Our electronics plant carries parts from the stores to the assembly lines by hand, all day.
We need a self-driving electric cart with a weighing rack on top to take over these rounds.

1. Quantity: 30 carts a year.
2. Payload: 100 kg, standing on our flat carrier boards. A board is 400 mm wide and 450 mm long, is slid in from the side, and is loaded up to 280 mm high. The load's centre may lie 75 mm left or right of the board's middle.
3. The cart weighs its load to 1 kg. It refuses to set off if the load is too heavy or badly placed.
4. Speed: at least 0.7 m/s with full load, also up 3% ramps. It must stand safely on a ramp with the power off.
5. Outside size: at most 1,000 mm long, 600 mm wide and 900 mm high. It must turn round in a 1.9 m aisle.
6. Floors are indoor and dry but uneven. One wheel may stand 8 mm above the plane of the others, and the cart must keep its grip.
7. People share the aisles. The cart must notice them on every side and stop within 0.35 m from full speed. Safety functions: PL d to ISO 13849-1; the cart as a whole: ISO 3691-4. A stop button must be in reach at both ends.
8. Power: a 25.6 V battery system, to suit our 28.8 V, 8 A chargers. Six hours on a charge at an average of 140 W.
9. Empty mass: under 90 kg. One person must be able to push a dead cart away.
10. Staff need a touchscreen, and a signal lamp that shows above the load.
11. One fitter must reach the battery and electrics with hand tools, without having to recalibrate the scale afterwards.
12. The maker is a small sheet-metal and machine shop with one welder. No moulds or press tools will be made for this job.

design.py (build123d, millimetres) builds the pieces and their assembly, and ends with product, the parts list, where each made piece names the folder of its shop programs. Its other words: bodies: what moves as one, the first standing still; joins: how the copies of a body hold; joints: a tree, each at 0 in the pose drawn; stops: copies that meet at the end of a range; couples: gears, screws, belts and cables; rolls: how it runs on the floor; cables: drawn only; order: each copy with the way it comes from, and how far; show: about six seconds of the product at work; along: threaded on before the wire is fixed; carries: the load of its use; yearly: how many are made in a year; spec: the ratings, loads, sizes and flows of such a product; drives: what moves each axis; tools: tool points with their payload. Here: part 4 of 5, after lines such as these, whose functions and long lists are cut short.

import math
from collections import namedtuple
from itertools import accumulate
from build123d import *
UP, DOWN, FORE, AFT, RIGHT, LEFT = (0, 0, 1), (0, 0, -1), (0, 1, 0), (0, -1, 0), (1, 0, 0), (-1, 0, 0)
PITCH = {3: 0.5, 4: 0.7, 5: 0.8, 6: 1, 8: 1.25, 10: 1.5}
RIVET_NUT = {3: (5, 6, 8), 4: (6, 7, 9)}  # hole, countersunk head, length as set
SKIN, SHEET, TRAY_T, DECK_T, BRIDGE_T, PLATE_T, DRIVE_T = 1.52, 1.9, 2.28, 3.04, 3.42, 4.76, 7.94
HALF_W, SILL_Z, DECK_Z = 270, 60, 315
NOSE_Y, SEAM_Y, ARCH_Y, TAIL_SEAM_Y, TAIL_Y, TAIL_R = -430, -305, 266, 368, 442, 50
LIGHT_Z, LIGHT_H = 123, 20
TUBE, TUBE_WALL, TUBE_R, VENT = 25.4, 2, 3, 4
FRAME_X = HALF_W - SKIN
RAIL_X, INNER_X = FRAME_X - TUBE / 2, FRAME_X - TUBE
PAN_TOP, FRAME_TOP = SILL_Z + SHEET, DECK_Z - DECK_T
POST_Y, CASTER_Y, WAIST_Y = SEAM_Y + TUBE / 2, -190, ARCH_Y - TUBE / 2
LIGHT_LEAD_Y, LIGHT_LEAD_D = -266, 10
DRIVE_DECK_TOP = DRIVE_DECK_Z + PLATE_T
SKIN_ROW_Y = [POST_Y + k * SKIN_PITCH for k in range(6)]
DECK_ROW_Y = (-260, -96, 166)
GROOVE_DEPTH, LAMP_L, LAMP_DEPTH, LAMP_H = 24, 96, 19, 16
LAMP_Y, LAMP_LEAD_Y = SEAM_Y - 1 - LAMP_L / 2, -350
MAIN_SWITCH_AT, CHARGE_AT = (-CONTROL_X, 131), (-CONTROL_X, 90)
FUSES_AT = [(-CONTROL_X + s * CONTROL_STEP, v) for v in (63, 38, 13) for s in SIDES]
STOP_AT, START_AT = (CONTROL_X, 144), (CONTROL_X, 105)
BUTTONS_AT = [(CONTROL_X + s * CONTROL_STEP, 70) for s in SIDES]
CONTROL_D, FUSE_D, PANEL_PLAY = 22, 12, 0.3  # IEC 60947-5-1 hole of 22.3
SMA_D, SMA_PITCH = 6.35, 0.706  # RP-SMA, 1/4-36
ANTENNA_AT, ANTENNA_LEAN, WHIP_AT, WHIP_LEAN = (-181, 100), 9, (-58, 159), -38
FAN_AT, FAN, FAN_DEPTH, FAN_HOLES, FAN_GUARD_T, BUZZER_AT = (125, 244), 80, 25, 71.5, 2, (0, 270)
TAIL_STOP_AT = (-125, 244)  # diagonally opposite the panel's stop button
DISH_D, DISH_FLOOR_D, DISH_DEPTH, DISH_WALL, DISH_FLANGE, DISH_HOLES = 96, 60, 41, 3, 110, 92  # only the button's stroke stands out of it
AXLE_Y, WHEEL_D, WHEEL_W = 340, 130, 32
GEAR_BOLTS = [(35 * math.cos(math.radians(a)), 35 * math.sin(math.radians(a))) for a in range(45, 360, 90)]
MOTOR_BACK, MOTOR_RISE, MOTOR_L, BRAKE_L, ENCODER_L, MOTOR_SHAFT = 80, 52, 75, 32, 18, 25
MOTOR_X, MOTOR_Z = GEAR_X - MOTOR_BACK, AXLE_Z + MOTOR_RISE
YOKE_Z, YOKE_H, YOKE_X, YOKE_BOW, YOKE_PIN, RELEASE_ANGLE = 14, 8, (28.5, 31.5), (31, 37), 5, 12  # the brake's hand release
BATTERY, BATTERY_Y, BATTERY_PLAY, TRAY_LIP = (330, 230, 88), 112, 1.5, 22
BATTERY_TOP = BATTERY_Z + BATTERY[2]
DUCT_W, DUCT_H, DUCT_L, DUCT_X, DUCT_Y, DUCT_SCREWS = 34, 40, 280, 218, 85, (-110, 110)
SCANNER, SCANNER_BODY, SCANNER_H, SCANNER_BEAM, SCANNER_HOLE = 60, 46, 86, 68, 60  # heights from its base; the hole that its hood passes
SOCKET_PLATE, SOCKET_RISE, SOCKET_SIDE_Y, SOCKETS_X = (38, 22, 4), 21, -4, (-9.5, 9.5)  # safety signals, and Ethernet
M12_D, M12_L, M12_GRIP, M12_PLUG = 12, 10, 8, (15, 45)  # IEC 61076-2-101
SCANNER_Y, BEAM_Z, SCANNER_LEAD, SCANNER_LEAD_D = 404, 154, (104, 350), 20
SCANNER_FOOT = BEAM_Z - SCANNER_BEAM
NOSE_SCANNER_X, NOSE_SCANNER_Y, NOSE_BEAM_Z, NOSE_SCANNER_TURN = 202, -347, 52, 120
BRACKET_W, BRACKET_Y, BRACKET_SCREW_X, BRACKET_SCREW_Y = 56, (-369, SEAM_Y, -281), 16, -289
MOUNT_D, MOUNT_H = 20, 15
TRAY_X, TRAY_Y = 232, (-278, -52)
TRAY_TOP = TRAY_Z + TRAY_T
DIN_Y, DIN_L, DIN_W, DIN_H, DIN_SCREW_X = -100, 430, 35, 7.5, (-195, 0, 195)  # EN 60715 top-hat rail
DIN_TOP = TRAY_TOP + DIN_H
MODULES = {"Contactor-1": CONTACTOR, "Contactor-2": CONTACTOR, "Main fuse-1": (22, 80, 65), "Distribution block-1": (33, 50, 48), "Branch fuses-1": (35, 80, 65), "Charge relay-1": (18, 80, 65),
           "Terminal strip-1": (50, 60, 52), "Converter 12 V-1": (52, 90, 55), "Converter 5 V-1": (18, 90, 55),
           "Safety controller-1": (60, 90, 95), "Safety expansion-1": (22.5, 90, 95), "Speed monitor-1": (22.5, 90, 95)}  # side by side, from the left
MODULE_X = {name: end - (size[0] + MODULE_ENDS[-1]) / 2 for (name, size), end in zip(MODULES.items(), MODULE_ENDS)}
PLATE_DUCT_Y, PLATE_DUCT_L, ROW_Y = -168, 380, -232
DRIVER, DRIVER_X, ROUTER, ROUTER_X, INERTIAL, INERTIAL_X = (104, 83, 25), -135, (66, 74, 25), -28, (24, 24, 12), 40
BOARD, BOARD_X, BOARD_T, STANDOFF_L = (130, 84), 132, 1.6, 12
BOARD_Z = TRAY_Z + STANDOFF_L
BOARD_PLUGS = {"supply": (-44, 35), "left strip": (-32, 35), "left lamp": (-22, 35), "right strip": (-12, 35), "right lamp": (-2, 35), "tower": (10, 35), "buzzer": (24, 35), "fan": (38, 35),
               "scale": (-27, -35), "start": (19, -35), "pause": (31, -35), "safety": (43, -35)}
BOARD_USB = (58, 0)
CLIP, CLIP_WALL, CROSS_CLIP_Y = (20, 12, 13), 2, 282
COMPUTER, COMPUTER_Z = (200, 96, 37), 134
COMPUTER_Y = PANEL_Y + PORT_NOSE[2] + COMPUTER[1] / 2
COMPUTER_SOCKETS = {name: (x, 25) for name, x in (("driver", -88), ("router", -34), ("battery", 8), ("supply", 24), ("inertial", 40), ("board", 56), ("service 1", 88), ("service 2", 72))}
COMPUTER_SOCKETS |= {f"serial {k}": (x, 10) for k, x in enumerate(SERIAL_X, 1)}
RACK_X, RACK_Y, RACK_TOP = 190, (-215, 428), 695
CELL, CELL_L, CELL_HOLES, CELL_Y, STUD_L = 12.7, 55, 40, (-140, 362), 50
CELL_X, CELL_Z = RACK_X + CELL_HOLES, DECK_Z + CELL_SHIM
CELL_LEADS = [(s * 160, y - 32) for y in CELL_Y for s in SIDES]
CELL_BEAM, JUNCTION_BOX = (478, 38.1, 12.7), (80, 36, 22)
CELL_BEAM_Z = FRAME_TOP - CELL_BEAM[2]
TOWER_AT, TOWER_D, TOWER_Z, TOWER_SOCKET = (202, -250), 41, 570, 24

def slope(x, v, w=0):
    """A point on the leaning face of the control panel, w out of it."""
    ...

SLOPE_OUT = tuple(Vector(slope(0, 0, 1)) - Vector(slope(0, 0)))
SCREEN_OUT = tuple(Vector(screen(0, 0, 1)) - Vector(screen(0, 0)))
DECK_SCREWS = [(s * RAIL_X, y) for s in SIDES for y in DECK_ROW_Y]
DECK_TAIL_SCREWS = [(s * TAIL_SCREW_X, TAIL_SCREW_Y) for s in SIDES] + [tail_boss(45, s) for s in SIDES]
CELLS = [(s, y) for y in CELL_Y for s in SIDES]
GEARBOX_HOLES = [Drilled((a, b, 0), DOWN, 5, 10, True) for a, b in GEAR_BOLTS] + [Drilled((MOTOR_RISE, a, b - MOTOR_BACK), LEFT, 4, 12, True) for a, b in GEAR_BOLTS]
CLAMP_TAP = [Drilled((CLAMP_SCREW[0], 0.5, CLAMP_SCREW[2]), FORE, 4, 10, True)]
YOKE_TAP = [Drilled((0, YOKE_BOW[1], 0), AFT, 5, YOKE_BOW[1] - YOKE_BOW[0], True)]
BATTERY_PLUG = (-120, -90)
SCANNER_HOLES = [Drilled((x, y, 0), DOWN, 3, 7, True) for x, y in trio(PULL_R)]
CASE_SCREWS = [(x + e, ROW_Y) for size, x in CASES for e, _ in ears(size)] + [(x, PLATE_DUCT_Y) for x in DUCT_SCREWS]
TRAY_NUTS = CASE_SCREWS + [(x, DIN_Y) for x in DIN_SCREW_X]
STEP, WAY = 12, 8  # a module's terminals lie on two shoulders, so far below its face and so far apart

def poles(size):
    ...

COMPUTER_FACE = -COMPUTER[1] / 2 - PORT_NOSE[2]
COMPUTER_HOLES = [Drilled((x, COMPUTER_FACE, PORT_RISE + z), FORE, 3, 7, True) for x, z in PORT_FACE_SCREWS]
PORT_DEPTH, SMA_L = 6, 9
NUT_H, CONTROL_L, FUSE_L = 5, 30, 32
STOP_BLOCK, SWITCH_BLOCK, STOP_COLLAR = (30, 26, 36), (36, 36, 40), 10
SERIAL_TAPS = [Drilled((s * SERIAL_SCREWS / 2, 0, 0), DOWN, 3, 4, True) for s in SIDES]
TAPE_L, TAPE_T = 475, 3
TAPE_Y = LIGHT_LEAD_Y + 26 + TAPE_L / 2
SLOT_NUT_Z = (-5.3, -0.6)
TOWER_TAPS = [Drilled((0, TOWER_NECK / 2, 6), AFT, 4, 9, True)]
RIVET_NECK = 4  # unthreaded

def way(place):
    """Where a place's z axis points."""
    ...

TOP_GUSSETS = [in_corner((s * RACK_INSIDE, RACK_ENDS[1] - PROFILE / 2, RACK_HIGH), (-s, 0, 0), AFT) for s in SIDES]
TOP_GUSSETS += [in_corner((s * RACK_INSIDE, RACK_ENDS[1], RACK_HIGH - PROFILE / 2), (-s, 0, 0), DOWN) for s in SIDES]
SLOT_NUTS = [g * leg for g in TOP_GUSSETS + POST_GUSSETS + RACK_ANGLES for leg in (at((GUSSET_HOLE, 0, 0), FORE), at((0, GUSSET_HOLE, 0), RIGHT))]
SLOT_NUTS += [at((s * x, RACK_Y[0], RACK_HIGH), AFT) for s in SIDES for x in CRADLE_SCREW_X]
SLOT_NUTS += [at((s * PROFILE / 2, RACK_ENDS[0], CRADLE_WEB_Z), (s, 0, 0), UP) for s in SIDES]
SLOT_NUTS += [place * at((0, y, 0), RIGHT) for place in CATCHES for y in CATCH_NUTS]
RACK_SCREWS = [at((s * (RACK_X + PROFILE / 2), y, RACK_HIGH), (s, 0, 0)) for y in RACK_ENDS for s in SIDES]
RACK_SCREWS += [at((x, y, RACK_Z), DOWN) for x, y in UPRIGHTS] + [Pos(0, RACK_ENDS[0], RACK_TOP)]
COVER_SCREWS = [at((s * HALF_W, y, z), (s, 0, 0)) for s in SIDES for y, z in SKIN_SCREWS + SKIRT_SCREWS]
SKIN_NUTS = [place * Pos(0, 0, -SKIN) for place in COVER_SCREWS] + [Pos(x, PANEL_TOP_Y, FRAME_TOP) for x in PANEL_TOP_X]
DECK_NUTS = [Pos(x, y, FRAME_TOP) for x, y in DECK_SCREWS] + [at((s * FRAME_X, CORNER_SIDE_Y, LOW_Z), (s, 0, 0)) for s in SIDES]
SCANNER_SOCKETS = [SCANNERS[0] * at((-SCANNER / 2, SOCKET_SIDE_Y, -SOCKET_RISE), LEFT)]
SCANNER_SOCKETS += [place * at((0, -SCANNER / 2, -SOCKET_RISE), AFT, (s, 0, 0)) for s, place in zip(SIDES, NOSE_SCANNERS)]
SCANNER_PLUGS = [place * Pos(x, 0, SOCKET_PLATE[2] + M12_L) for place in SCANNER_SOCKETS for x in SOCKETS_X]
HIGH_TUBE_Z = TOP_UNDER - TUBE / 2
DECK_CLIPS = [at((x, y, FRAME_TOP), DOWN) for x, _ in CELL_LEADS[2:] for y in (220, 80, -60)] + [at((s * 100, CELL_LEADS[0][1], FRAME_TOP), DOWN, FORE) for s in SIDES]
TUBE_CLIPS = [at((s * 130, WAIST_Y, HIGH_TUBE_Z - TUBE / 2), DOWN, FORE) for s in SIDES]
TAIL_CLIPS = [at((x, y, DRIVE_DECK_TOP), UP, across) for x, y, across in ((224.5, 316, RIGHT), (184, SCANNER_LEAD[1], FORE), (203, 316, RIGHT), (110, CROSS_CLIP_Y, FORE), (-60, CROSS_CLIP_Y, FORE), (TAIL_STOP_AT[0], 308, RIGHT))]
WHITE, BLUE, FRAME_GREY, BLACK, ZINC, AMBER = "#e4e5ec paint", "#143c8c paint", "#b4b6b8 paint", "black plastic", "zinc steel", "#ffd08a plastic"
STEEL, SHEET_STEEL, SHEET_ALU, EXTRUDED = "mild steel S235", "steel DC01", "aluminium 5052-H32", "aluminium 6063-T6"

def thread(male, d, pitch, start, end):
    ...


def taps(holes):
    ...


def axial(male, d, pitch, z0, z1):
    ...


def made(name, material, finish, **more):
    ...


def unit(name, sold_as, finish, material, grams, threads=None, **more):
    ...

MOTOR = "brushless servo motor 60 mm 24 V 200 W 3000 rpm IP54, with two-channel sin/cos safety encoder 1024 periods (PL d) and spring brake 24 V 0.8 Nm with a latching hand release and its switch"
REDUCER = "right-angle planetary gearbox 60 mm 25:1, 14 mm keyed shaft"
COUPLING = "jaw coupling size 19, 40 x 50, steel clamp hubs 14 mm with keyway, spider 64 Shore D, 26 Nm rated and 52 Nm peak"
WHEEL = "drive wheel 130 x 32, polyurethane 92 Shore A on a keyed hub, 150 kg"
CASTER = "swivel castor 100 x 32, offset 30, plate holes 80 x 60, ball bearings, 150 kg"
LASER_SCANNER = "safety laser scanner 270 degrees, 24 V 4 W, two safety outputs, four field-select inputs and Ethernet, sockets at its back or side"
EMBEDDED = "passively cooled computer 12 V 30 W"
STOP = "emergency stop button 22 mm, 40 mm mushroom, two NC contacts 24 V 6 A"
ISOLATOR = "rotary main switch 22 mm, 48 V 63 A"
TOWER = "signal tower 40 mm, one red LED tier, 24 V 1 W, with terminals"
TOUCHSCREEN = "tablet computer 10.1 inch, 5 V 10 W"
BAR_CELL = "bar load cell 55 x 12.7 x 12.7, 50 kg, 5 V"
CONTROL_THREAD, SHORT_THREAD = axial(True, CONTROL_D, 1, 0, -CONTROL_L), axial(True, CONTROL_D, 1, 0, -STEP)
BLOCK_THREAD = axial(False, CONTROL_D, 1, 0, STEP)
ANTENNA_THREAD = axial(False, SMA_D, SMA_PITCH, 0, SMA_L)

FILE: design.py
# Screws in the drives, the scanners' mounts, the load cells and the rack have a locking patch (DIN 267-28) or a nylon-insert nut.
STANDARD = {
    "ISO7380 M3x6": ["Board screw", "Face screw"], "ISO7380 M3x10": ["Tail corner screw", "Scanner base screw"], "ISO7380 M3x12": ["Corner screw"], "ISO7380 M3x16": ["Bezel screw"],
    "ISO7380 M4x8": ["Panel foot screw", "Duct screw", "Case screw", "Rail screw", "Computer screw", "Shelf screw"],
    "ISO7380 M4x10": ["Junction box screw", "Tail screw"], "ISO7380 M4x12": ["Panel screw", "Bracket screw", "Dish screw"], "ISO7380 M4x35": ["Fan screw"],
    "ISO7380 M5x8": ["Strap screw", "Mount screw", "Guard screw"], "ISO7380 M5x10": ["Slot screw"], "ISO7380 M5x35": ["Rack screw"], "ISO7380 M8x30": ["Housing screw"], "ISO7380 M8x20": ["Axle screw"],
    "ISO4762 M4x12": ["Clamp screw"], "ISO4762 M4x16": ["Motor screw"], "ISO4762 M5x16": ["Gearbox screw"], "ISO4762 M5x30": ["Cell screw"], "ISO4762 M6x35": ["Pivot screw"],
    "ISO10642 M3x8": ["Deck tail screw"], "ISO10642 M3x12": ["Deck screw"], "ISO10642 M5x35": ["Corner cap screw"], "ISO10511 M4": ["Fan nut", "Dish nut"], "FOOT 20x3": ["Rocker buffer"],
    "ISO4017 M8x16": ["Caster bolt"], "ISO4017 M8x20": ["Pin bolt"], "ISO7089 M8": ["Pin washer"], "ISO4026 M4x5": ["Tower screw"], "ISO4026 M4x8": ["Levelling screw"], "ISO4035 M16x1.5": ["Tower nut"],
    "ISO4032 M5": ["Jam nut"], "ISO7040 M5": ["Rack nut"], "ISO4026 M10x25": ["Overload screw"], "ISO4035 M10": ["Overload nut"],
    "CLINCH M3": ["Port nut", "Tail nut", "Stay nut"], "CLINCH M4": ["Plate nut", "Panel foot nut", "Duct nut", "Shelf nut", "Shelf foot nut", "Tail foot nut"], "CLINCH M5": ["Strap nut", "Mount nut"],
    "STANDOFF M3x12": ["Standoff"],
    "INSERT M3x6": ["Corner insert", "Cradle insert"], "BEARING 6204": ["Bearing outer ring", "Bearing inner ring"],
}
PIECES = {name: {"bought": size} for size, names in STANDARD.items() for name in names}
PIECES |= {"Skin screw": {"bought": "ISO7380 M4x12", "finish": "blackened steel"}, "Port screw": {"bought": "ISO7380 M3x6", "finish": "blackened steel"}}
for entry in [
    *[made(name, STEEL, FRAME_GREY) for name in ("Bottom rail", "Left top rail", "Right top rail", "Post", "Tail post", "Cross tube", "Panel beam", "Light channel", "Cell block", "Floor pan", "Caster bridge",
                                                 "Drive deck", "Drive plate", "Bulkhead", "Corner stay", "Battery tray", "Nose tube", "Scanner skid", "Skid arm")],
    *[made(name, STEEL, ZINC) for name in ("Computer shelf", "Battery strap", "Scanner guard", "Scanner bracket", "Corner cap", "Tower plate")],
    *[made(name, SHEET_STEEL, WHITE) for name in ("Control panel", "Tail skin", "Side skin", "Skirt")],
    *[made(name, "PA12", BLUE) for name in ("Left corner", "Right corner", "Tail corner")],
    *[made(name, EXTRUDED, "#9d9c94 aluminium") for name in ("Lower rail", "Upper rail", "End rail", "Upright")],
    *[made(name, "PA12", "#d2d5de paint") for name in ("Left cradle", "Right cradle")],
    *[made(name, "stainless steel 304", "stainless steel") for name in ("Port plate", "Cell shim")],
    *[made(name, "aluminium 6061-T6", "aluminium") for name in ("Bearing housing", "Coupling housing", "Rocker beam", "Pivot block", "Cell beam")],
    made("Deck", SHEET_ALU, "#d6d7d8 paint"), made("Electronics plate", SHEET_ALU, "aluminium"), made("Diffuser", "acrylic", "#ffe9c4 plastic"),
    made("Axle", "steel C45", "blackened steel"), made("Rocker pin", "steel C45", ZINC),
    made("Screen bezel", "ABS", "#d2d5de plastic"), made("IO board", "FR4", "green plastic"), made("Stop dish", "PA12", "#f0c000 paint"), made("Board catch", "PA12", BLACK),
    made("Tower foot", "aluminium 6061-T6", "aluminium"), made("Tower pole", "stainless steel 304", "chrome"),

    unit("Motor stator", MOTOR, "black paint", "aluminium", 800), unit("Motor rotor", MOTOR, "steel", "steel", 300),
    unit("Brake", MOTOR, ZINC, "steel", 400), unit("Encoder", MOTOR, BLACK, "plastic", 60), unit("Brake yoke", MOTOR, ZINC, "steel", 40, taps(YOKE_TAP)),
    unit("Brake handle", "ball lever M5 x 63", BLACK, "steel", 11, [thread(True, 5, 0.8, (0, YOKE_BOW[0], 0), (0, YOKE_BOW[1], 0))]),
    unit("Gearbox", REDUCER, "aluminium", "aluminium", 1200, taps(GEARBOX_HOLES)), unit("Gearbox output", REDUCER, "steel", "steel", 400), unit("Gearbox input", REDUCER, "steel", "steel", 120, taps(CLAMP_TAP)),
    unit("Coupling hub", COUPLING, "blackened steel", "steel", 175), unit("Coupling spider", COUPLING, "#2f8a46 plastic", "polyurethane", 10),
    unit("Coupling key", "parallel key DIN 6885 A 5x5x16", "steel", "steel", 3), unit("Wheel key", "parallel key DIN 6885 A 6x6x20", "steel", "steel", 5),
    unit("Bore circlip", "circlip DIN 472 47x1.75", "blackened steel", "spring steel", 6, flexible=True), unit("Axle circlip", "circlip DIN 471 20x1.2", "blackened steel", "spring steel", 1.3),
    unit("Wheel hub", WHEEL, "#17181a paint", "aluminium", 420), unit("Tyre", WHEEL, "#2c3038 plastic", "polyurethane", 130), unit("Axle washer", "thick washer DIN 6340 8.4 x 23 x 4", ZINC, "steel", 11),
    unit("Caster plate", CASTER, ZINC, "steel", 420), unit("Caster fork", CASTER, ZINC, "steel", 380), unit("Caster wheel", CASTER, "#55585c plastic", "polyurethane", 260),
    unit("Pivot bush", "flanged polymer plain bush 16 x 18 x 17", "#3b3f44 plastic", "plastic", 2),
    unit("Battery", "LiFePO4 battery pack 25.6 V 40 Ah, 40 A (80 A for 10 s), with protection board (BMS), thermistor, CAN and two carrying handles", "#2d3a4a paint", "steel", 15000),
    unit("Battery pad", "self-adhesive EPDM foam strip 30 x 6", "black rubber", "foam", 8),
    *[unit(name, f"countersunk rivet nut M{d}", ZINC, "steel", 0.3 * d, axial(False, d, PITCH[d], -RIVET_NECK, -RIVET_NUT[d][2])) for name, d in (("Deck nut", 3), ("Skin nut", 4), ("Scanner nut", 4))],
    *[unit(name, "large washer ISO 7093 M5", ZINC, "steel", 1.5) for name in ("Slot washer", "Rack washer")], unit("Shelf washer", "thick washer DIN 7349 4.3 x 12 x 1.6", ZINC, "steel", 1.2),
    unit("Channel grommet", "grommet for a 10 mm hole", "black rubber", "rubber", 0.6), unit("Lead clip", "self-adhesive cable clip 20 x 12", "white plastic", "PA6", 1.5),
    *[unit(name, "slotted wiring duct 34 x 40", "grey plastic", "PVC", length // 4) for name, length in (("Cable duct", DUCT_L), ("Plate duct", PLATE_DUCT_L))],
    unit("Scanner", LASER_SCANNER, "#e8b800 paint", "aluminium", 200, taps(SCANNER_HOLES)), unit("Scanner hood", LASER_SCANNER, BLACK, "PC", 50),
    unit("Scanner sockets", LASER_SCANNER, "nickel", "zinc", 20, [thread(True, M12_D, 1, (x, 0, SOCKET_PLATE[2] + M12_L), (x, 0, SOCKET_PLATE[2])) for x in SOCKETS_X]),
    unit("Scanner plug", "straight keyed M12 plug, moulded on its lead", BLACK, "plastic", 14, axial(False, M12_D, 1, -M12_GRIP, 0)),
    unit("Rubber mount", "anti-vibration mount 20 x 15, M5 male and female", "black rubber", "steel and rubber", 16, axial(True, 5, 0.8, 0, -6) + axial(False, 5, 0.8, MOUNT_H, MOUNT_H - 7)),
    unit("Mounting rail", "top-hat rail EN 60715 35 x 7.5", ZINC, "steel", 150),
    unit("Contactor", "contactor 24 V coil 3 W, 50 A DC, with mirror contact and rail clip", "#3b3f44 plastic", "plastic", 420),
    unit("Main fuse", "fuse base with 40 A fuse 14 x 51 and rail clip", "#e8e8e4 plastic", "plastic", 110),
    unit("Distribution block", "two-pole distribution block 100 A with rail clip", "#4b6fae plastic", "plastic", 80),
    unit("Branch fuses", "two-pole fuse base with 16 A fuses 10 x 38 and rail clip", "#e8e8e4 plastic", "plastic", 120),
    unit("Charge relay", "relay 24 V coil 1 W, 16 A DC, with rail clip", "#4b6fae plastic", "plastic", 70),
    unit("Terminal strip", "six three-level plug-in terminals 4 mm2 32 A with bridges and rail clip", "grey plastic", "plastic", 130),
    unit("Converter 12 V", "DC-DC converter 24 V to 12 V 5 A with rail clip", "#50555a plastic", "plastic", 220),
    unit("Converter 5 V", "DC-DC converter 24 V to 5 V 3 A with rail clip", "#50555a plastic", "plastic", 70),
    unit("Safety controller", "programmable safety controller 24 V 5 W, with 16 safe inputs, four safe outputs 2 A, two PNP status outputs, current-limited test outputs, module bus, plug-in terminals and rail clip", "#f0c000 plastic", "plastic", 380),
    unit("Safety expansion", "safety expansion module 24 V 2 W, with eight safe inputs, eight safe outputs 0.3 A, module bus and rail clip", "#f0c000 plastic", "plastic", 160),
    unit("Speed monitor", "safe speed monitor module 24 V 2 W (PL d), with two sin/cos inputs, their repeat outputs, module bus and rail clip", "#f0c000 plastic", "plastic", 130),
    unit("Motor driver", "two-channel brushless motor driver 24 V 2 x 30 A, with sin/cos encoder inputs, enable and quick-stop inputs", "#8c1c1c paint", "aluminium", 350),
    unit("Router", "wireless router with five ports, 12 V 5 W", "#2a2d31 paint", "aluminium", 130), unit("Inertial sensor", "inertial sensor, USB 5 V 0.3 W", "#d06a10 paint", "aluminium", 20),
    unit("Computer", EMBEDDED, "aluminium", "aluminium", 1100, taps(COMPUTER_HOLES) + [thread(True, SMA_D, SMA_PITCH, (WHIP_AT[0], COMPUTER_FACE, WHIP_AT[1] - COMPUTER_Z), (WHIP_AT[0], COMPUTER_FACE - SMA_L, WHIP_AT[1] - COMPUTER_Z))]),
    unit("Computer ports", EMBEDDED, BLACK, "plastic", 40),
    unit("Main switch knob", ISOLATOR, BLACK, "plastic", 25, SHORT_THREAD), unit("Main switch", ISOLATOR, "#3b3f44 plastic", "plastic", 90, BLOCK_THREAD),
    unit("Stop collar", STOP, "#7d7d78 plastic", "zinc", 30, SHORT_THREAD), unit("Stop button", STOP, "#cf1f1a plastic", "plastic", 20), unit("Stop contacts", STOP, "#b02020 plastic", "plastic", 35, BLOCK_THREAD),
    unit("Charge socket", "panel socket 22 mm, 2 poles 30 V 20 A and 3 pilot poles, with screw cap", BLACK, "plastic", 35, CONTROL_THREAD),
    unit("Start button", "push button 22 mm, 24 V 1 A, green", "#12351f plastic", "plastic", 20, CONTROL_THREAD),
    unit("Push button", "push button 22 mm, 24 V 1 A, black", "#1b1d24 plastic", "plastic", 20, CONTROL_THREAD),
    unit("Service socket", "panel socket 22 mm for USB or Ethernet, with screw cap", BLACK, "plastic", 25, CONTROL_THREAD),
    unit("Buzzer", "panel buzzer 22 mm, 24 V 0.5 W", BLACK, "plastic", 20, CONTROL_THREAD),
    unit("Panel nut", "panel nut M22 x 1", BLACK, "plastic", 2, axial(False, CONTROL_D, 1, 0, NUT_H)),
    unit("Fuse holder", "panel fuse holder with 5 x 20 fuse, 32 V 10 A", BLACK, "plastic", 9, axial(True, FUSE_D, 1, 0, -FUSE_L)),
    unit("Fuse holder nut", "panel nut M12 x 1", BLACK, "plastic", 1, axial(False, FUSE_D, 1, 0, 3)),
    unit("Serial socket", "D-sub socket DE-9", "#5c6470 paint", "steel", 8, taps(SERIAL_TAPS)), unit("Jack screw", "D-sub jack screw M3", "nickel", "brass", 1, axial(True, 3, 0.5, 0, -6)),
    unit("Antenna socket", "RP-SMA bulkhead socket", "brass", "brass", 4, axial(True, SMA_D, SMA_PITCH, 0, SHEET + 2 + SMA_L)),
    unit("Antenna nut", "RP-SMA nut 1/4-36", "brass", "brass", 0.5, axial(False, SMA_D, SMA_PITCH, 0, 2)),
    unit("Antenna", "hinged rod antenna 2.4 GHz 5 dBi, RP-SMA", BLACK, "plastic", 24, ANTENNA_THREAD), unit("Whip antenna", "hinged whip antenna 2.4 GHz 3 dBi, RP-SMA", BLACK, "plastic", 10, ANTENNA_THREAD),
    unit("Fan", "fan 80 x 25, 24 V 2 W", BLACK, "plastic", 85), unit("Fan guard", "finger guard 80 x 80", BLACK, "plastic", 7),
    unit("Tube plug", "ribbed insert for 25.4 square tube", BLACK, "HDPE", 3), unit("Tower bush", "cable bush for a 9 mm hole", BLACK, "PA6", 0.8),
    unit("LED tape", "self-adhesive LED tape 24 V 5 W, amber", AMBER, "plastic", 15), unit("Corner lamp", "self-adhesive LED marker lamp 24 V 1 W, amber", AMBER, "PC", 25),
    unit("Grommet", "grommet for an 8 mm hole", "grey rubber", "rubber", 0.5), unit("Scanner grommet", "grommet for a 20 mm hole", "black rubber", "rubber", 2),
    unit("Load cell", BAR_CELL, "aluminium", "aluminium", 20, axial(False, 5, 0.8, 0, CELL)), unit("Cell potting", BAR_CELL, "white plastic", "plastic", 1),
    unit("Cell stud", "threaded stud M5 x 50 with hexagon socket", ZINC, "steel", 6, axial(True, 5, 0.8, 0, -STUD_L)),
    unit("Cell spacer", "thick washer DIN 7349 5.3 x 15 x 2", ZINC, "steel", 2.4), unit("Junction box", "junction box for four load cells, with screw terminals for each bridge", "grey plastic", "ABS", 70),
    unit("Top gusset", "cast corner bracket 28 x 28 for 20 mm profile, black", "black paint", "aluminium", 13),
    unit("Post gusset", "cast corner bracket 28 x 28 for 20 mm profile", "#6c6c70 paint", "aluminium", 13),
    unit("Rack angle", "angle bracket 28 x 28 for 20 mm profile", "aluminium", "aluminium", 10),
    unit("Slot nut", "hammer nut M5 for slot 6", ZINC, "steel", 1.2, axial(False, 5, 0.8, *SLOT_NUT_Z)), unit("Cable tie", "cable tie 4 x 140", BLACK, "PA6", 0.6, flexible=True),
    unit("Tablet", TOUCHSCREEN, "#dfe1e6 plastic", "plastic", 480), unit("Display", TOUCHSCREEN, "#2a3150 plastic", "glass", 80), unit("Screen plug", "USB Type-C plug", BLACK, "plastic", 5),
    unit("Tower body", TOWER, "#a9a7a0 plastic", "ABS", 110, taps(TOWER_TAPS)), unit("Tower lens", TOWER, "#a80f14 plastic", "PC", 25), unit("Tower cap", TOWER, "#a9a7a0 plastic", "ABS", 8),
]:
    PIECES |= entry


def copies(name, first, last=None):
    """Copies first to last of a piece; one number gives so many from the start."""
    return [f"{name}-{k}" for k in (range(first, last + 1) if last else range(1, first + 1))]


def of_side(name, n, each=1):
    """The copies on the left (n = 1) or on the right (n = 2)."""
    return copies(name, (n - 1) * each + 1, n * each)


# ---------------------------------------------------------------- joins

def joined(how, one, others):
    return [[one, other, how] for other in others]


LOW_TUBES = ["Nose tube-1", *copies("Cross tube", 2)]
# MIG welds; the tray is spot welded to the pan.
JOINS = joined("weld", "Floor pan-1", copies("Bottom rail", 2) + LOW_TUBES + copies("Corner stay", 2) + copies("Skid arm", 2) + ["Battery tray-1"])
JOINS += joined("weld", "Caster bridge-1", LOW_TUBES[:2]) + joined("weld", "Bulkhead-1", ["Cross tube-2", "Drive deck-1"]) + joined("weld", "Cross tube-3", copies("Post", 3, 4))
for n, rail in ((1, "Left top rail-1"), (2, "Right top rail-1")):
    posts = [f"Post-{n}", f"Post-{n + 2}"]
    JOINS += joined("weld", f"Bottom rail-{n}", LOW_TUBES + posts) + joined("weld", f"Light channel-{n}", posts) + joined("weld", f"Skid arm-{n}", [f"Scanner skid-{n}"])
    JOINS += joined("weld", rail, posts + [f"Tail post-{n}", "Panel beam-1", f"Cell block-{n}", f"Cell block-{n + 2}"])
    JOINS += joined("weld", "Drive deck-1", [f"Post-{n + 2}", f"Tail post-{n}", f"Drive plate-{n}"]) + joined("weld", f"Drive plate-{n}", ["Cross tube-2"])
    JOINS += joined("press", f"Axle-{n}", of_side("Bearing inner ring", n, 2)) + joined("press", f"Corner stay-{n}", of_side("Stay nut", n, 2))
    JOINS += joined("clamp", f"Gearbox input-{n}", [f"Motor rotor-{n}"])
    JOINS += joined("clamp", f"Coupling hub-{2 * n - 1}", [f"Gearbox output-{n}"]) + joined("clamp", f"Coupling hub-{2 * n}", [f"Axle-{n}"])  # by the hubs' own screws, undrawn
    JOINS += joined("glue", f"Light channel-{n}", [f"LED tape-{n}", f"Diffuser-{n}"])  # adhesive tape
    JOINS += joined("press", f"Bottom rail-{n}", [f"Tube plug-{n}"]) + joined("press", rail, [f"Tube plug-{n + 2}"])
    JOINS += joined("press", f"Tail corner-{n}", of_side("Corner insert", n, 3))  # melted in
    hosts = [rail] * len(SKIN_ROW_Y) + [posts[0]] * 2 + [f"Tail post-{n}"] * 2 + [f"Bottom rail-{n}", posts[0], f"Bottom rail-{n}", posts[1]]
    JOINS += [[host, nut, "crimp"] for host, nut in zip(hosts, of_side("Skin nut", n, len(hosts)))]  # rivet nuts are upset behind the wall
    JOINS += joined("crimp", rail, of_side("Deck nut", n, len(DECK_ROW_Y))) + joined("crimp", f"Bottom rail-{n}", [f"Deck nut-{len(DECK_SCREWS) + n}"])
JOINS += joined("crimp", "Panel beam-1", copies("Skin nut", len(COVER_SCREWS) + 1, len(SKIN_NUTS))) + joined("crimp", "Nose tube-1", copies("Scanner nut", 4))
for n, hand in ((1, "Left"), (2, "Right")):
    JOINS += joined("glue", f"{hand} corner-1", [f"Corner lamp-{n}"]) + joined("press", f"{hand} cradle-1", of_side("Cradle insert", n, 2))  # the inserts are melted in
JOINS += joined("press", "Pivot block-1", copies("Pivot bush", 2)) + joined("glue", "Caster bridge-1", copies("Rocker buffer", 2))  # the buffers are self-adhesive
CLIP_HOSTS = ["Drive deck-1"] * len(TAIL_CLIPS) + ["Cross tube-3"] * len(TUBE_CLIPS) + ["Deck-1"] * len(DECK_CLIPS)
JOINS += [[host, clip, "glue"] for host, clip in zip(CLIP_HOSTS, copies("Lead clip", len(CLIP_HOSTS)))]  # self-adhesive
JOINS += joined("press", "Computer shelf-1", copies("Shelf nut", 4) + copies("Shelf foot nut", 4)) + joined("press", "Caster bridge-1", copies("Mount nut", 4))
JOINS += joined("press", "Floor pan-1", copies("Strap nut", 4) + copies("Duct nut", 4)) + joined("press", "Electronics plate-1", copies("Plate nut", len(TRAY_NUTS)) + copies("Standoff", 4))
JOINS += joined("press", "Control panel-1", copies("Panel foot nut", 3) + copies("Port nut", 2)) + joined("press", "Tail skin-1", copies("Tail nut", 2) + copies("Tail foot nut", 2))
JOINS += joined("clamp", "Mounting rail-1", MODULES) + joined("press", "Tower foot-1", ["Tower bush-1"])
JOINS += joined("press", "Tablet-1", ["Screen plug-1"])  # held by the socket's springs
JOINS += joined("glue", "Battery tray-1", copies("Battery pad", 2))  # self-adhesive
JOINS += [[cell, potting, "glue"] for cell, potting in zip(copies("Load cell", 4), copies("Cell potting", 4))]  # cast on by the cells' maker
JOINS += joined("tie", "Upright-3", copies("Cable tie", 2)) + joined("tie", "End rail-1", copies("Cable tie", 3, 4))


# ---------------------------------------------------------------- order of assembly

def put(what, toward=UP, travel=60):
    return {"put": [what] if isinstance(what, str) else list(what), "from": list(toward), "travel": travel}


def group(name, steps, toward=UP, travel=300):
    return [{"group": name, "steps": steps}, put("@" + name, toward, travel)]


def each(name, places):
    return [put(f"{name}-{k}", way(place), 40) for k, place in enumerate(places, 1)]


def by_the_nose(what, *last):
    """In at the open panel end, and down behind the corner stays."""
    return {"put": list(what), "path": [*last, [0, 0, 150], [0, -200, 0]]}


def dropped_in(k):
    place = SLOT_NUTS[k - 1]
    return {**put(f"Slot nut-{k}", way(place), 15), "turn": {"at": list(place.position), "axis": way(place), "angle": 90}}


def bracketed(name, k):
    """A bracket with its two nuts and screws, the first of which is number k."""
    out = [a + b for a, b in zip(way(SLOT_NUTS[k - 1]), way(SLOT_NUTS[k]))]
    return [dropped_in(k), dropped_in(k + 1), put(name, out, 30), put(f"Slot screw-{k}", way(SLOT_NUTS[k - 1])), put(f"Slot screw-{k + 1}", way(SLOT_NUTS[k]))]


INWARD = tuple(-a for a in SLOPE_OUT)
OUTWARD = {1: LEFT, 2: RIGHT}

ORDER = [put("Bottom rail-1"), put(LOW_TUBES), put("Bottom rail-2", RIGHT), put(copies("Post", 4)), put("Light channel-1", LEFT), put("Light channel-2", RIGHT),
         *group("pan", [put("Floor pan-1"), put(copies("Strap nut", 4) + copies("Duct nut", 4), DOWN)], DOWN, 60),
         *[step for n in OUTWARD for step in group(f"skid {n}", [put(f"Skid arm-{n}"), put(f"Scanner skid-{n}", DOWN)], DOWN, 60)],  # welded round a plug in the pan's hole
         *[step for n in OUTWARD for step in group(f"stay {n}", [put(f"Corner stay-{n}"), put(of_side("Stay nut", n, 2), FORE)], AFT, 150)],
         *group("bridge", [put("Caster bridge-1"), put(copies("Mount nut", 4), DOWN)]), put("Battery tray-1", UP, 300),
         put(copies("Drive plate", 2), FORE), put("Drive deck-1", FORE, 200), put("Bulkhead-1", DOWN, 120), put(copies("Tail post", 2)), put("Cross tube-3"),
         put(["Left top rail-1", "Right top rail-1"]), put("Panel beam-1"), put(copies("Cell block", 4))]
ORDER += [*each("Skin nut", SKIN_NUTS), *each("Deck nut", DECK_NUTS), by_the_nose(copies("Scanner nut", 4)), put(copies("Tube plug", 4), FORE, 14), put("Channel grommet-1", RIGHT, 12), put("Channel grommet-2", LEFT, 12)]
for n, out in OUTWARD.items():
    inward = OUTWARD[3 - n]
    ORDER += group(f"gearmotor {n}", [put([f"Gearbox-{n}", f"Gearbox output-{n}", f"Gearbox input-{n}"]), put([f"{name}-{n}" for name in ("Motor stator", "Motor rotor", "Brake", "Brake yoke", "Encoder")]),
                                      put(of_side("Motor screw", n, 4), UP, 130), put(f"Clamp screw-{n}", (FORE, AFT)[n - 1]),
                                      put(f"Coupling key-{2 * n - 1}", UP, 8), put(f"Coupling hub-{2 * n - 1}", out), put(f"Coupling spider-{n}", out), put(f"Coupling housing-{n}", out),
                                      *[{"put": [screw], "path": [[20 * out[0], 0, 0], [0, 0, math.copysign(30, up)]]} for screw, (up, _) in zip(of_side("Gearbox screw", n, 4), GEAR_BOLTS)]], DOWN, 240)
    axle_steps = [put(f"Axle-{n}"), put([f"Bearing inner ring-{2 * n - 1}", f"Bearing outer ring-{2 * n - 1}"], out), put([f"Bearing inner ring-{2 * n}", f"Bearing outer ring-{2 * n}"], inward),
                  {"put": [f"Axle circlip-{n}"], "in_place": "opened"},  # spread with pliers and passed along the axle
                  put(f"Bearing housing-{n}", out, 100), put(f"Bore circlip-{n}", inward),
                  put(f"Coupling key-{2 * n}", UP, 30), put(f"Coupling hub-{2 * n}", inward), put(f"Wheel key-{n}", UP, 30)]
    ORDER += group(f"axle {n}", axle_steps, out, 140) + [put(of_side("Housing screw", n, 4), out)]
ORDER += [put(copies("Rocker buffer", 2), DOWN, 100)]
ORDER += group("rocker", [put("Pivot block-1"), put("Pivot bush-1", AFT), put("Pivot bush-2", FORE), put("Rocker pin-1", FORE, 180), put("Rocker beam-1"), put(copies("Pivot screw", 4), DOWN),
                          *[put([f"Caster plate-{n}", f"Caster fork-{n}", f"Caster wheel-{n}"], DOWN) for n in OUTWARD], put(copies("Caster bolt", 8), DOWN, 22)], DOWN, 160)
ORDER += [put(f"Pin {name}-{n}", side, 30) for name in ("washer", "bolt") for n, side in ((1, AFT), (2, FORE))]
SCANNER_PARTS = ("Scanner", "Scanner hood", "Scanner sockets")
ORDER += group("scanner", [put("Scanner guard-1"), {"put": [f"{name}-1" for name in SCANNER_PARTS], "path": [[-7, 0, 0], [0, 80, 0]]},
                           put(copies("Levelling screw", 3), DOWN), put(copies("Scanner base screw", 3), DOWN)], DOWN, 130) + [put(copies("Guard screw", 4), DOWN), put("Scanner grommet-1")]
for n in OUTWARD:
    ORDER += group(f"nose scanner {n}", [put(f"Scanner bracket-{n}"), put(of_side("Levelling screw", n + 1, 3)), put([f"{name}-{n + 1}" for name in SCANNER_PARTS], DOWN),
                                         put(of_side("Scanner base screw", n + 1, 3))], UP, 130) + [by_the_nose(of_side("Bracket screw", n, 2))]
ORDER += [put(copies("Scanner plug", 2), RIGHT, 20), *[by_the_nose(of_side("Scanner plug", n + 1, 2), [(M12_GRIP + 2) * a for a in way(SCANNER_SOCKETS[n])]) for n in OUTWARD]]
BODY_CLIPS = len(TAIL_CLIPS + TUBE_CLIPS)
ORDER += [put(copies("Cable duct", 2), UP, 150), put(copies("Duct screw", 4)), *each("Lead clip", TAIL_CLIPS + TUBE_CLIPS), put(copies("Rubber mount", 4))]
ORDER += group("electronics", [put("Electronics plate-1"), put(copies("Plate nut", len(TRAY_NUTS)), DOWN), put(copies("Standoff", 4), DOWN), put("Mounting rail-1"), put(copies("Rail screw", 3)),
                               *[put(module, RIGHT, DIN_L) for module in MODULES],
                               put(["Motor driver-1", "Router-1", "Inertial sensor-1", "Plate duct-1"]), put(copies("Case screw", len(CASE_SCREWS))),
                               put("IO board-1"), put(copies("Board screw", 4))], RIGHT, 520)

# With the deck lifted off, the strap screws lie open from above and the battery comes straight up by its handles.
ORDER += [put(copies("Mount screw", 4)), put(copies("Battery pad", 2)), put("Battery-1", UP, 260), put(copies("Battery strap", 2), UP, 260), put(copies("Strap screw", 4))]
# The computer and its shelf join the control panel on the bench, where the leads between them are plugged.
COMPUTER_STEPS = [put("Computer shelf-1"), put(copies("Shelf nut", 4), DOWN, 20), put(copies("Shelf foot nut", 4), UP, 20), put(["Computer-1", "Computer ports-1"]), put(copies("Computer screw", 4))]
ORDER += group("control panel", [put("Control panel-1"), put(copies("Panel foot nut", 3), UP, 10), put(copies("Port nut", 2), FORE), put("Main switch-1", INWARD),
                                 put(["Main switch knob-1", "Charge socket-1", "Start button-1", *copies("Push button", 2), *copies("Service socket", 2), *copies("Fuse holder", 6)], SLOPE_OUT),
                                 put(["Stop collar-1", "Stop button-1"], SLOPE_OUT), put([*copies("Panel nut", 6), *copies("Fuse holder nut", 6), "Stop contacts-1"], INWARD),
                                 put([*copies("Serial socket", 3), "Antenna socket-1"], FORE), put([*copies("Jack screw", 6), "Antenna nut-1"], AFT), put("Port plate-1", AFT), put(copies("Port screw", 2), AFT),
                                 *group("computer", COMPUTER_STEPS, FORE, 120), put(copies("Face screw", 4), AFT)], AFT, 200)
ORDER += [put(copies("Panel screw", 5)), put(copies("Panel foot screw", 3), DOWN), put(copies("Shelf washer", 4), DOWN), put(copies("Shelf screw", 4), DOWN)]
TAIL_STEPS = [put("Tail skin-1"), put(copies("Tail nut", 2), DOWN, 20), put(copies("Tail foot nut", 2), UP, 20),
              put("Stop dish-1", AFT), put(copies("Dish screw", 4), FORE), put(copies("Dish nut", 4), AFT), put(["Stop collar-2", "Stop button-2"], FORE), put("Stop contacts-2", AFT),
              put("Fan-1", AFT), put(copies("Fan screw", 4), FORE), put("Fan guard-1", AFT), put(copies("Fan nut", 4), AFT), put("Buzzer-1", FORE), put("Panel nut-7", AFT)]
ORDER += [{"group": "tail", "steps": TAIL_STEPS}, {"put": ["@tail"], "path": [[0, 0, 1], [0, 100, 0]]}, put(copies("Tail screw", 2), DOWN), put(copies("Brake handle", 2), FORE, 90)]
for (n, out), hand in zip(OUTWARD.items(), ("Left", "Right")):
    ORDER += group(f"tail corner {n}", [put(f"Tail corner-{n}"), put(copies("Corner insert", 3 * n - 2, 3 * n - 1), DOWN), put(f"Corner insert-{3 * n}")], out, 100)
    ORDER += [put(of_side("Tail corner screw", n, 2), DOWN), put(f"{hand} corner-1", AFT, 150), put(of_side("Corner screw", n, 2), AFT), put(f"Corner screw-{n + 4}", out),
              put([f"Corner lamp-{n}", f"LED tape-{n}"], out), put([f"Wheel hub-{n}", f"Tyre-{n}"], out), put(f"Axle washer-{n}", out), put(f"Axle screw-{n}", out)]
# Deck, scale, rack, screen and tower are built as one, and lift off as one for service: only the ten deck screws hold them to the frame.
TOP_STEPS = [put("Deck-1"), put(copies("Grommet", 4)), put(copies("Lead clip", BODY_CLIPS + 1, len(CLIP_HOSTS)), DOWN), put(copies("Cell beam", 2), DOWN), put(copies("Cell shim", 4)),
             *[put([f"Load cell-{k}", f"Cell potting-{k}"]) for k in range(1, 5)], put(copies("Cell screw", 4)), put(copies("Overload screw", 4), DOWN), put(copies("Overload nut", 4), DOWN),
             put("Junction box-1", DOWN), put(copies("Junction box screw", 2), DOWN), put(copies("Cell stud", 4)), put(copies("Jam nut", 4)), put(copies("Cell spacer", 4))]
RACK_STEPS = [put("End rail-1"), put("Lower rail-1", LEFT), put("Lower rail-2", RIGHT), put("Corner cap-1", LEFT), put("Corner cap-2", RIGHT),
              put("Corner cap screw-1", LEFT), put("Corner cap screw-2", RIGHT), put("End rail-2", FORE),
              *bracketed("Rack angle-1", 13), *bracketed("Rack angle-2", 15), put(copies("Upright", 3)), put(copies("Slot washer", 5, 7), DOWN), put(copies("Rack screw", 5, 7), DOWN),
              *bracketed("Post gusset-1", 9), *bracketed("Post gusset-2", 11), put("End rail-3"), put("Slot washer-8"), put("Rack screw-8"),
              put(copies("Upper rail", 2)), put("End rail-4"), *each("Slot washer", RACK_SCREWS[:4]), *each("Rack screw", RACK_SCREWS[:4]),
              *[step for k in range(len(TOP_GUSSETS)) for step in bracketed(f"Top gusset-{k + 1}", 2 * k + 1)],
              *bracketed("Board catch-1", 23), *bracketed("Board catch-2", 25)]
TOP_STEPS += group("rack", RACK_STEPS, UP, 60) + [put(copies("Rack washer", 4)), put(copies("Rack nut", 4)), *[dropped_in(k) for k in range(17, 23)]]
for n, hand in ((1, "Left"), (2, "Right")):
    TOP_STEPS += group(f"cradle {n}", [put(f"{hand} cradle-1"), put(of_side("Cradle insert", n, 2), SCREEN_OUT)], AFT, 100) + [put(copies("Slot screw", 15 + 2 * n, 16 + 2 * n), AFT), put(f"Slot screw-{20 + n}", OUTWARD[n])]
TOP_STEPS += group("screen", [put("Screen bezel-1"), put(["Tablet-1", "Display-1"], tuple(-a for a in SCREEN_OUT))], SCREEN_OUT, 60)
TOP_STEPS += [put(copies("Bezel screw", 4), SCREEN_OUT), put("Screen plug-1", LEFT), {"put": copies("Cable tie", 4), "in_place": "tied"}]
TOP_STEPS += group("tower", [put("Tower foot-1"), put("Tower bush-1"), put("Tower pole-1"), put(["Tower body-1", "Tower lens-1", "Tower cap-1"]), put(copies("Tower screw", 2), FORE, 12)], UP, 40)
TOP_STEPS += [put("Tower plate-1", DOWN), put("Tower nut-1", DOWN)]
ORDER += group("top", TOP_STEPS, UP, 60) + [put(copies("Deck screw", len(DECK_SCREWS)) + copies("Deck tail screw", len(DECK_TAIL_SCREWS)), UP, 15), put(["Antenna-1", "Whip antenna-1"], AFT)]
for n, out in OUTWARD.items():
    ORDER += [put(f"Diffuser-{n}", out), put([f"Side skin-{n}", f"Skirt-{n}"], out), put(of_side("Skin screw", n, len(COVER_SCREWS) // 2), out)]


# ---------------------------------------------------------------- wiring but for the screen's lead
#
# Rails; each fuse lies where the wire gets thinner
#   25.6 V, 40 A     battery > main fuse > main switch > the block's plus row; its minus row > battery; 6 mm2
#   25.6 V drives    block > contactor 2 > contactor 1 > motor driver > block, 6 mm2; 2 x 11 A rated, 2 x 22 A peak for seconds
#   25.6 V, 16 A     block > right branch fuse, 6 mm2 > the linked feeds of panel fuses 2 to 6, 2.5 mm2
#   25.6 V, 5 x 5 A  panel fuses 2 to 6 > the strip's ways 1 to 5, 0.75 mm2 (its minus is bridged from way 0) >
#                    the driver's logic, both converters, the IO board, and the safety controller with its two modules, scanners, encoders and brakes
#   28.8 V, 8 A      charge socket > panel fuse 1 (10 A) > charge relay > left branch fuse (16 A), 2.5 mm2 > main fuse > battery, also with the switch off.
#                    The charger's plug feeds the relay's coil through one pilot pole, so that the open socket's power poles are dead. It bridges the other two,
#                    which lie between a test output and an input of the safety controller: the plug is seen with the charger on or off.
#   12 V, 5 A        converter > computer (2.5 A) and router (0.4 A)
#   5 V, 3 A         converter > tablet (2 A); the IO board makes its own 5 V for its controller and the load cells
# The safety controller feeds and reads its expansion and its speed monitor through the module bus
#   its 4 safe outputs       contactor 1, contactor 2, brake 1, brake 2, so that no voltage from the motors can hold a brake off; a 24 V status output to the IO board
#   its inputs, 10 of 16     two stop buttons (2 each), reset, two mirror contacts, charge pilot, two brake release switches
#   expansion, 6 of 8 out    the driver's enable and quick stop, and two pairs of field-select lines, which the three scanners share
#   expansion, 6 of 8 in     the three scanners' safety outputs (2 each)
#   speed monitor            both channels of each motor's safety encoder, on their own lead; the driver gets only the monitor's repeat
# What it does
#   stop buttons     one at each end: quick stop at 1.5 m/s2, or 0.6 in reverse; at standstill, or after 0.6 s, contactors and brakes drop until the reset button is pressed
#   scanners         one in the leading end and one under each panel corner, whose fields run along the flanks and past the tyres. The fields (fast, slow,
#                    turn, reverse) follow the monitor's speeds. One that is entered gives the same quick stop; the cart goes on 2 s after it is clear
#   speed            the panel end moves backward or sideways at 0.3 m/s at most. 0.1 m/s over a limit or over the ramp, or an encoder fault:
#                    contactors and brakes drop at once, without the driver. From 0.82 m/s the cart stands within 0.3 m either way, which the fields allow for
#   charge pilot, brake release switches    no drive while the charger is plugged in or a brake is released by hand
# Before each start the computer works the load's weight and place out from the four cells. Unless it is within the rating and each drive wheel
# bears 15% of the laden weight, which grips for the quick stop, the cart stays where it is, the buzzer sounds and the screen shows the way to shift it.
# Loads and inputs; each lead is one cable with all its cores, and ends in a keyed plug or on terminals. The long ones lie in ducts or clips;
# those of the control panel come in with it, and are then laid in the plate's duct and connected from above
#   motors           the driver's two channels (30 A each), 4 x 2.5 mm2 through the left duct
#   brakes           the safety controller's outputs (2 A each; they draw 0.3 A), with the cores of their switches, left duct
#   encoders         the speed monitor, shielded pairs through the right duct; its two repeat leads go to the driver
#   scanners         safety outputs and field select to the expansion, data to the router
#   stop buttons     the safety controller's inputs; the leading end's through the right duct
#   lights, tower, buzzer, fan    the IO board's low-side switches (1 A each). The lights' two-way plugs pass their 10 mm holes before the
#                    grommets go in; the tower's lead goes up the pole bare end first
#   load cells       bare end first through the deck to the junction box, and on in one ten-core lead to a converter for each on the IO board.
#                    That lead, the screen's and the tower's have their slack in the plate's duct, and are unplugged when the deck is lifted
#   start, pause     the IO board's 5 V contact inputs; the safety controller's status goes to its 24 V input, on a three-way plug
#   driver, IO board, inertial sensor, battery data, router, serial and service sockets    the computer


def to(**place):
    return place


def cable(d, finish, *route):
    """Straight runs between points, bent at over three diameters; to(z=...) changes only what it names."""
    points = []
    for step in route:
        points.append(Vector(*[step.get(axis, old) for axis, old in zip("xyz", points[-1])]) if isinstance(step, dict) else Vector(*step))
    ways = [(b - a).normalized() for a, b in zip(points, points[1:])]
    needs = [0, *(3.4 * d * math.tan(math.radians(a.get_angle(b)) / 2) for a, b in zip(ways, ways[1:])), 0]
    through = []
    for k, along in enumerate(ways):
        share = (points[k + 1] - points[k]).length / (needs[k] + needs[k + 1] + 1)
        ends = [points[k] + along * needs[k] * min(share, 1), points[k + 1] - along * needs[k + 1] * min(share, 1)]
        through += [["body", [round(c, 1) for c in p], [round(c, 3) for c in along]] for p in ends]
    return {"d": d, "finish": finish, "through": through}


def loose(d, finish, *points):
    """A lead that lies in free curves through its points."""
    points = [Vector(*p) for p in points]
    ways = [(b - a).normalized() for a, b in zip(points, points[1:])]
    return {"d": d, "finish": finish, "through": [["body", [round(c, 1) for c in p], [round(c, 3) for c in (a + b).normalized()]] for p, a, b in zip(points, ways[:1] + ways, ways + ways[-1:])]}


def terminals(module):
    """On a rail module: row -1 faces the panel; poles count from the left."""
    size = MODULES[module]
    return lambda row, pole: (MODULE_X[module] + (pole - (poles(size) - 1) / 2) * WAY, DIN_Y + row * (size[1] - STEP) / 2, DIN_TOP + size[2] - STEP)


def socket(size, x, row, offset):
    return (x + offset, ROW_Y + row * (size[1] - 10) / 2, TRAY_TOP + size[2])


def plug(name):
    x, y = BOARD_PLUGS[name]
    return (BOARD_X + x, ROW_Y + y, BOARD_Z + BOARD_T)


def down_to(end, z):
    return [(end[0], end[1], z), end]


def up_from(start, z):
    return [start, to(z=z)]


def hop(start, end, z):
    return up_from(start, z) + down_to(end, z)


def behind(spot, depth, run, offset=0):
    """From the back of a control, straight inward."""
    return [slope(spot[0] + offset, spot[1], -depth), slope(spot[0] + offset, spot[1], -depth - run)]


def link(first, second, depth=FUSE_L):
    """Between two controls, behind the panel; each is a spot and the side of its terminal."""
    (a, i), (b, j) = first, second
    return behind(a, depth, FUSE_L + 13 - depth, i) + behind(b, FUSE_L, 13, j)[::-1]


def computer_port(name, run=18):
    x, z = COMPUTER_SOCKETS[name]
    back = COMPUTER_Y + COMPUTER[1] / 2
    return [(x, y, COMPUTER_Z + z) for y in (back, back + run)]


def scanner_port(k, port, run):
    """From the tail of a scanner's plug, straight on."""
    return [tuple((SCANNER_PLUGS[2 * k + port] * Pos(0, 0, M12_PLUG[1] - M12_GRIP + out)).position) for out in (0, run)]


def into_duct(lane, level, **x):
    """From over the electronics plate down into its duct."""
    return [to(y=PLATE_DUCT_Y + lane, **x), to(z=TRAY_TOP + level)]


def out_of_duct(end, z, aside=0):
    """Along the plate's duct, up, and over to the end; aside shifts the rise along x."""
    return [to(x=end[0] + aside), to(z=z), *down_to(end, z)]


def ducted(start, z0, lane, level, end, z1, slant=26):
    slant = math.copysign(slant, end[0] - start[0])
    return [*up_from(start, z0), *into_duct(lane, level, x=start[0] + slant), *out_of_duct(end, z1, -slant)]


def in_at_end(lane, level):
    """From beside the electronics plate into an end of its duct."""
    return [to(z=TRAY_TOP + level), to(y=PLATE_DUCT_Y + lane)]


def along_duct(side, lane, level, rear):
    """From above a duct beside the battery down into it, along it, and up into the tail."""
    return [to(x=side * (DUCT_X + lane), z=PAN_TOP + 2 * DUCT_H), to(z=PAN_TOP + level), to(y=240 - level / 2), to(z=rear)]


def through_duct(side, lane, level, rear):
    """From over the electronics plate round the end of its rail, and on along a duct."""
    return [to(x=side * (TRAY_X + lane)), to(y=-30 - lane), *along_duct(side, lane, level, rear)]


def to_tail(start, lane, level, rear):
    """From a module's rear terminal along the right duct."""
    return [*up_from(start, 279), to(y=-20 - lane / 2), *along_duct(1, lane, level, rear)]


RED, DARK, GREY, ORANGE, GREEN, YELLOW, PALE = "red rubber", "black rubber", "grey rubber", "#d8701c rubber", "#2f8a46 rubber", "#d9b520 rubber", "#dcdcd4 rubber"
POWER_SOCKET = (BATTERY_PLUG[0], BATTERY_Y + BATTERY_PLUG[1], BATTERY_TOP + 16)
SWITCH_BACK, STOP_BACK = SHEET + SWITCH_BLOCK[2], SHEET + STOP_BLOCK[2]
K1, K2, fuse, bus, branch, relay, strip, volts_12, volts_5, safety, expansion, monitor = map(terminals, MODULES)
CLIPPED = CLIP[2] - CLIP_WALL - 3  # a lead's height in its clip
IN_TAIL = DRIVE_DECK_TOP + CLIPPED
PLUG_REACH = SCANNER / 2 + SOCKET_PLATE[2] + M12_L + M12_PLUG[1] - M12_GRIP  # from a scanner's axis


def battery_pole(offset):
    return (POWER_SOCKET[0] + offset, *POWER_SOCKET[1:])


def driver(row, offset):
    return socket(DRIVER, DRIVER_X, row, offset)


def router(row, offset):
    return socket(ROUTER, ROUTER_X, row, offset)


CABLES = [
    # Supply
    cable(6, RED, *hop(battery_pole(-6), fuse(1, 0), 252)),
    cable(6, DARK, *hop(battery_pole(6), bus(1, 1), 235)),
    cable(6, RED, *behind(MAIN_SWITCH_AT, SWITCH_BACK, 14, -9), to(y=-260, z=252), *into_duct(-12, 36), *out_of_duct(fuse(-1, 0), 252)),
    cable(6, RED, *behind(MAIN_SWITCH_AT, SWITCH_BACK, 14, 9), *into_duct(-5, 30), *out_of_duct(bus(-1, 3), 242)),
    cable(6, RED, *hop(bus(-1, 0), K2(-1, 3), 272)),
    cable(6, RED, *hop(K2(1, 3), K1(1, 2), 272)),
    cable(6, RED, *hop(K1(-1, 2), driver(-1, 0), 280)),
    cable(6, DARK, *hop(bus(1, 0), driver(1, 8), 280)),
    cable(6, RED, *hop(bus(-1, 2), branch(1, 3), 252)),
    cable(6, RED, *hop(fuse(-1, 1), branch(1, 0), 260)),
    cable(5, DARK, *hop(bus(1, 3), strip(1, 0), 260)),
    cable(3.5, RED, *behind(FUSES_AT[1], FUSE_L, 13, -3), to(y=-310, z=228), *into_duct(2, 24), *out_of_duct(branch(-1, 3), 244)),
    *[cable(3.5, RED, *link((FUSES_AT[a], -3), (FUSES_AT[b], -3))) for a, b in ((1, 3), (3, 5), (5, 4), (4, 2))],
    *[cable(2.5, RED, *behind(spot, FUSE_L, 22, 3), to(y=-296, z=229 - 3 * k), *into_duct(5 - 3 * k, 6), *out_of_duct(strip(-1, k), 227)) for k, spot in enumerate(FUSES_AT[1:], 1)],
    cable(4, RED, *ducted(strip(1, 1), 248, -1, 10, driver(1, 44), 214)),
    cable(4, RED, *hop(strip(1, 2), volts_12(1, 0), 240)),
    cable(4, RED, *hop(strip(1, 3), volts_5(1, 0), 246)),
    cable(4, RED, *hop(strip(1, 4), plug("supply"), 252)),
    cable(4, RED, *hop(strip(1, 5), safety(1, 0), 275)),
    cable(4, YELLOW, *computer_port("supply"), to(z=220), *into_duct(-1, 18), *out_of_duct(volts_12(-1, 1), 235)),
    cable(3.5, YELLOW, *ducted(volts_12(-1, 0), 233, -9, 12, router(1, 12), 216, 12)),

    # Charging
    cable(3.5, RED, *link((CHARGE_AT, -7), (FUSES_AT[0], -3), CONTROL_L)),
    cable(3.5, RED, *behind(FUSES_AT[0], FUSE_L, 13, 3), to(y=-310, z=232), *into_duct(6, 24), *out_of_duct(relay(-1, 1), 244)),
    cable(3.5, RED, *hop(relay(-1, 0), branch(-1, 0), 249)),
    cable(3.5, DARK, *behind(CHARGE_AT, CONTROL_L, 14, -2), to(y=-290, z=236), *into_duct(10, 24), *out_of_duct(bus(1, 2), 230)),
    cable(4, GREY, *behind(CHARGE_AT, CONTROL_L, 14, 2), to(y=-290, z=236), *into_duct(13.5, 24), *out_of_duct(relay(1, 0), 249, 4)),
    cable(3, YELLOW, *behind(CHARGE_AT, CONTROL_L, 14, 6), to(y=-290, z=236), *into_duct(13.5, 20), *out_of_duct(safety(-1, 2), 271, -20)),

    # Stop circuit and buttons
    cable(5, YELLOW, *behind(STOP_AT, STOP_BACK, 10), *into_duct(-8, 34, x=184), *out_of_duct(safety(-1, 0), 278)),
    cable(3.5, YELLOW, *behind(BUTTONS_AT[0], CONTROL_L, 12), to(y=-300, z=232), *into_duct(0, 34, x=174), *out_of_duct(safety(-1, 1), 273)),
    *[cable(3.5, YELLOW, *ducted(safety(1, n), 272 + 4 * n, 13 - 4 * n, 28, coil(-1, 0), 264)) for n, coil in ((1, K1), (2, K2))],
    cable(5, YELLOW, *to_tail(safety(1, 6), -13, 12, IN_TAIL), to(y=CROSS_CLIP_Y - 2), to(x=TAIL_STOP_AT[0]), to(y=336), to(z=TAIL_STOP_AT[1]), to(y=TAIL_Y - DISH_DEPTH - DISH_WALL - STOP_BLOCK[2])),
    cable(5, YELLOW, *ducted(expansion(1, 0), 286, -12, 24, driver(1, 36), 230, 32)),
    cable(3, GREY, *hop(safety(-1, 6), plug("safety"), 272)),
    cable(3, GREY, *behind(START_AT, CONTROL_L, 12), *down_to(plug("start"), 214)),
    cable(3, GREY, *behind(BUTTONS_AT[1], CONTROL_L, 12), *down_to(plug("pause"), 204)),

    # Drives
    *[cable(8, ORANGE, *up_from(driver(row, -16), 223), *through_duct(-1, lane, 12, MOTOR_Z + 56 + lane), to(x=s * MOTOR_X), to(y=272, z=MOTOR_Z + 56), to(y=AXLE_Y - 42))
      for s, row, lane in ((-1, 1, -10), (1, -1, 0))],
    *[cable(4, DARK, *up_from(safety(1, pole), 272 + 4 * pole), *into_duct(lane, 16), *through_duct(-1, lane, 24, 226), to(x=-170, y=WAIST_Y + 3 * s, z=HIGH_TUBE_Z - TUBE / 2 - CLIPPED),
            to(x=s * MOTOR_X), to(y=282, z=MOTOR_Z + MOTOR_L + 21), to(y=AXLE_Y - 36))
      for s, pole, lane in ((-1, 3, 7), (1, 4, 12))],
    *[cable(5, GREEN, *to_tail(monitor(1, pole), lane, 20, 222), to(x=176, y=WAIST_Y + 3 * s, z=HIGH_TUBE_Z - TUBE / 2 - CLIPPED),
            to(x=s * MOTOR_X), to(y=280, z=MOTOR_Z + MOTOR_L + BRAKE_L + 9), to(y=AXLE_Y - 32))
      for s, pole, lane in ((-1, 0, -9), (1, 1, -3))],
    *[cable(4, GREEN, *ducted(monitor(-1, pole), 278, 2 + 7 * pole, 11, driver(1, 18 + 8 * pole), 220)) for pole in (0, 1)],

    # Scanners, fan and buzzer
    *[cable(5, finish, *start, to(y=SCANNER_LEAD[1] + 3 * s), to(x=160), (SCANNER_LEAD[0] - 3 * s, SCANNER_LEAD[1], 168 + 3 * s), to(z=SCANNER_FOOT + SOCKET_RISE),
            *scanner_port(0, port, SCANNER_LEAD[0] - 3 * s - PLUG_REACH)[::-1])
      for port, s, finish, start in ((1, -1, YELLOW, to_tail(expansion(1, 1), 3, 10, IN_TAIL)),
                                     (0, 1, GREEN, [*up_from(router(1, -4), 218), *into_duct(-5, 12, x=-10), *through_duct(1, 10, 10, IN_TAIL)]))],
    *[cable(5, YELLOW, *scanner_port(k, 1, 18), to(z=232), *into_duct(-12, 18, x=x), *out_of_duct(expansion(-1, k - 1), 279)) for k, x in ((1, -72), (2, 114))],
    *[cable(5, GREEN, *scanner_port(k, 0, 18), to(z=222), *down_to(router(-1, offset), 222)) for k, offset in ((1, 7), (2, 20))],
    cable(3, DARK, *up_from(plug("fan"), 196), *through_duct(1, -6.5, 5, IN_TAIL), to(y=280), to(x=203, y=304), to(y=335), to(z=FAN_AT[1] - 10), to(x=190, y=TAIL_Y - 14, z=FAN_AT[1]), to(x=FAN_AT[0] + FAN / 2)),
    cable(3, DARK, *up_from(plug("buzzer"), 202), *through_duct(1, -14, 5, IN_TAIL), to(y=CROSS_CLIP_Y + 3), to(x=BUZZER_AT[0]), to(z=BUZZER_AT[1]), to(y=TAIL_Y - CONTROL_L)),

    # Lights and load cells
    cable(4, GREY, (*TOWER_AT, TOWER_Z + TOWER_SOCKET + 10), to(z=242), *into_duct(4, 30, x=186), *out_of_duct(plug("tower"), 230)),
    *[cable(2.2, PALE, (s * (FRAME_X - 9.5), TAPE_Y - TAPE_L / 2, LIGHT_Z), to(y=LIGHT_LEAD_Y + 22), to(x=s * (FRAME_X - 4.5), y=LIGHT_LEAD_Y + 12), to(y=LIGHT_LEAD_Y),
            to(x=s * (INNER_X - 1.5)), *in_at_end(-14, 4), *out_of_duct(plug(f"{hand} strip"), 216, 8 * s))
      for s, hand in ((-1, "left"), (1, "right"))],
    *[cable(2.2, PALE, (s * (HALF_W - GROOVE_DEPTH), LAMP_LEAD_Y, LIGHT_Z), to(x=s * (NOSE_SCANNER_X + BRACKET_W / 2 + 4)), *in_at_end(-14, 7), *out_of_duct(plug(f"{hand} lamp"), 216, 8 * s))
      for s, hand in ((-1, "left"), (1, "right"))],
    *[cable(2.2, PALE, (s * (RACK_X + 9), y - CELL / 2 - 1, CELL_Z + 7), to(x=s * (RACK_X - 10), y=y - CELL), (*hole, CELL_Z + 7), to(z=FRAME_TOP - CLIPPED - 1.5),
            *([to(y=CELL_Y[0] + 44)] if y > 0 else []), to(x=s * 70), to(x=s * 24, y=CELL_Y[0] + math.copysign(34, y), z=CELL_BEAM_Z - 10), to(y=CELL_Y[0] + math.copysign(JUNCTION_BOX[1] / 2, y)))
      for (s, y), hole in zip(CELLS, CELL_LEADS)],
    cable(6, PALE, (0, CELL_Y[0] - JUNCTION_BOX[1] / 2, CELL_BEAM_Z - 10), *into_duct(-12, 30), *out_of_duct(plug("scale"), 244, -24)),

    # Data
    cable(4, GREY, *computer_port("driver"), to(z=210), *down_to(driver(-1, 40), 210)),
    cable(4, GREEN, *computer_port("router"), to(z=210), *down_to(router(-1, -6), 210)),
    cable(3, GREY, *computer_port("inertial"), to(z=196), *down_to(socket(INERTIAL, INERTIAL_X, -1, 0), 196)),
    cable(3.5, GREY, *computer_port("board"), to(z=194), to(x=TRAY_X - 9, y=-284), to(y=ROW_Y + BOARD_USB[1], z=BOARD_Z + BOARD_T + 6), to(x=BOARD_X + BOARD_USB[0] + 5)),
    cable(4, GREY, *computer_port("battery"), to(z=236), *into_duct(6, 36), to(x=TRAY_X - 12), to(y=POWER_SOCKET[1]), *down_to((-POWER_SOCKET[0], *POWER_SOCKET[1:]), TRAY_TOP + 36)),
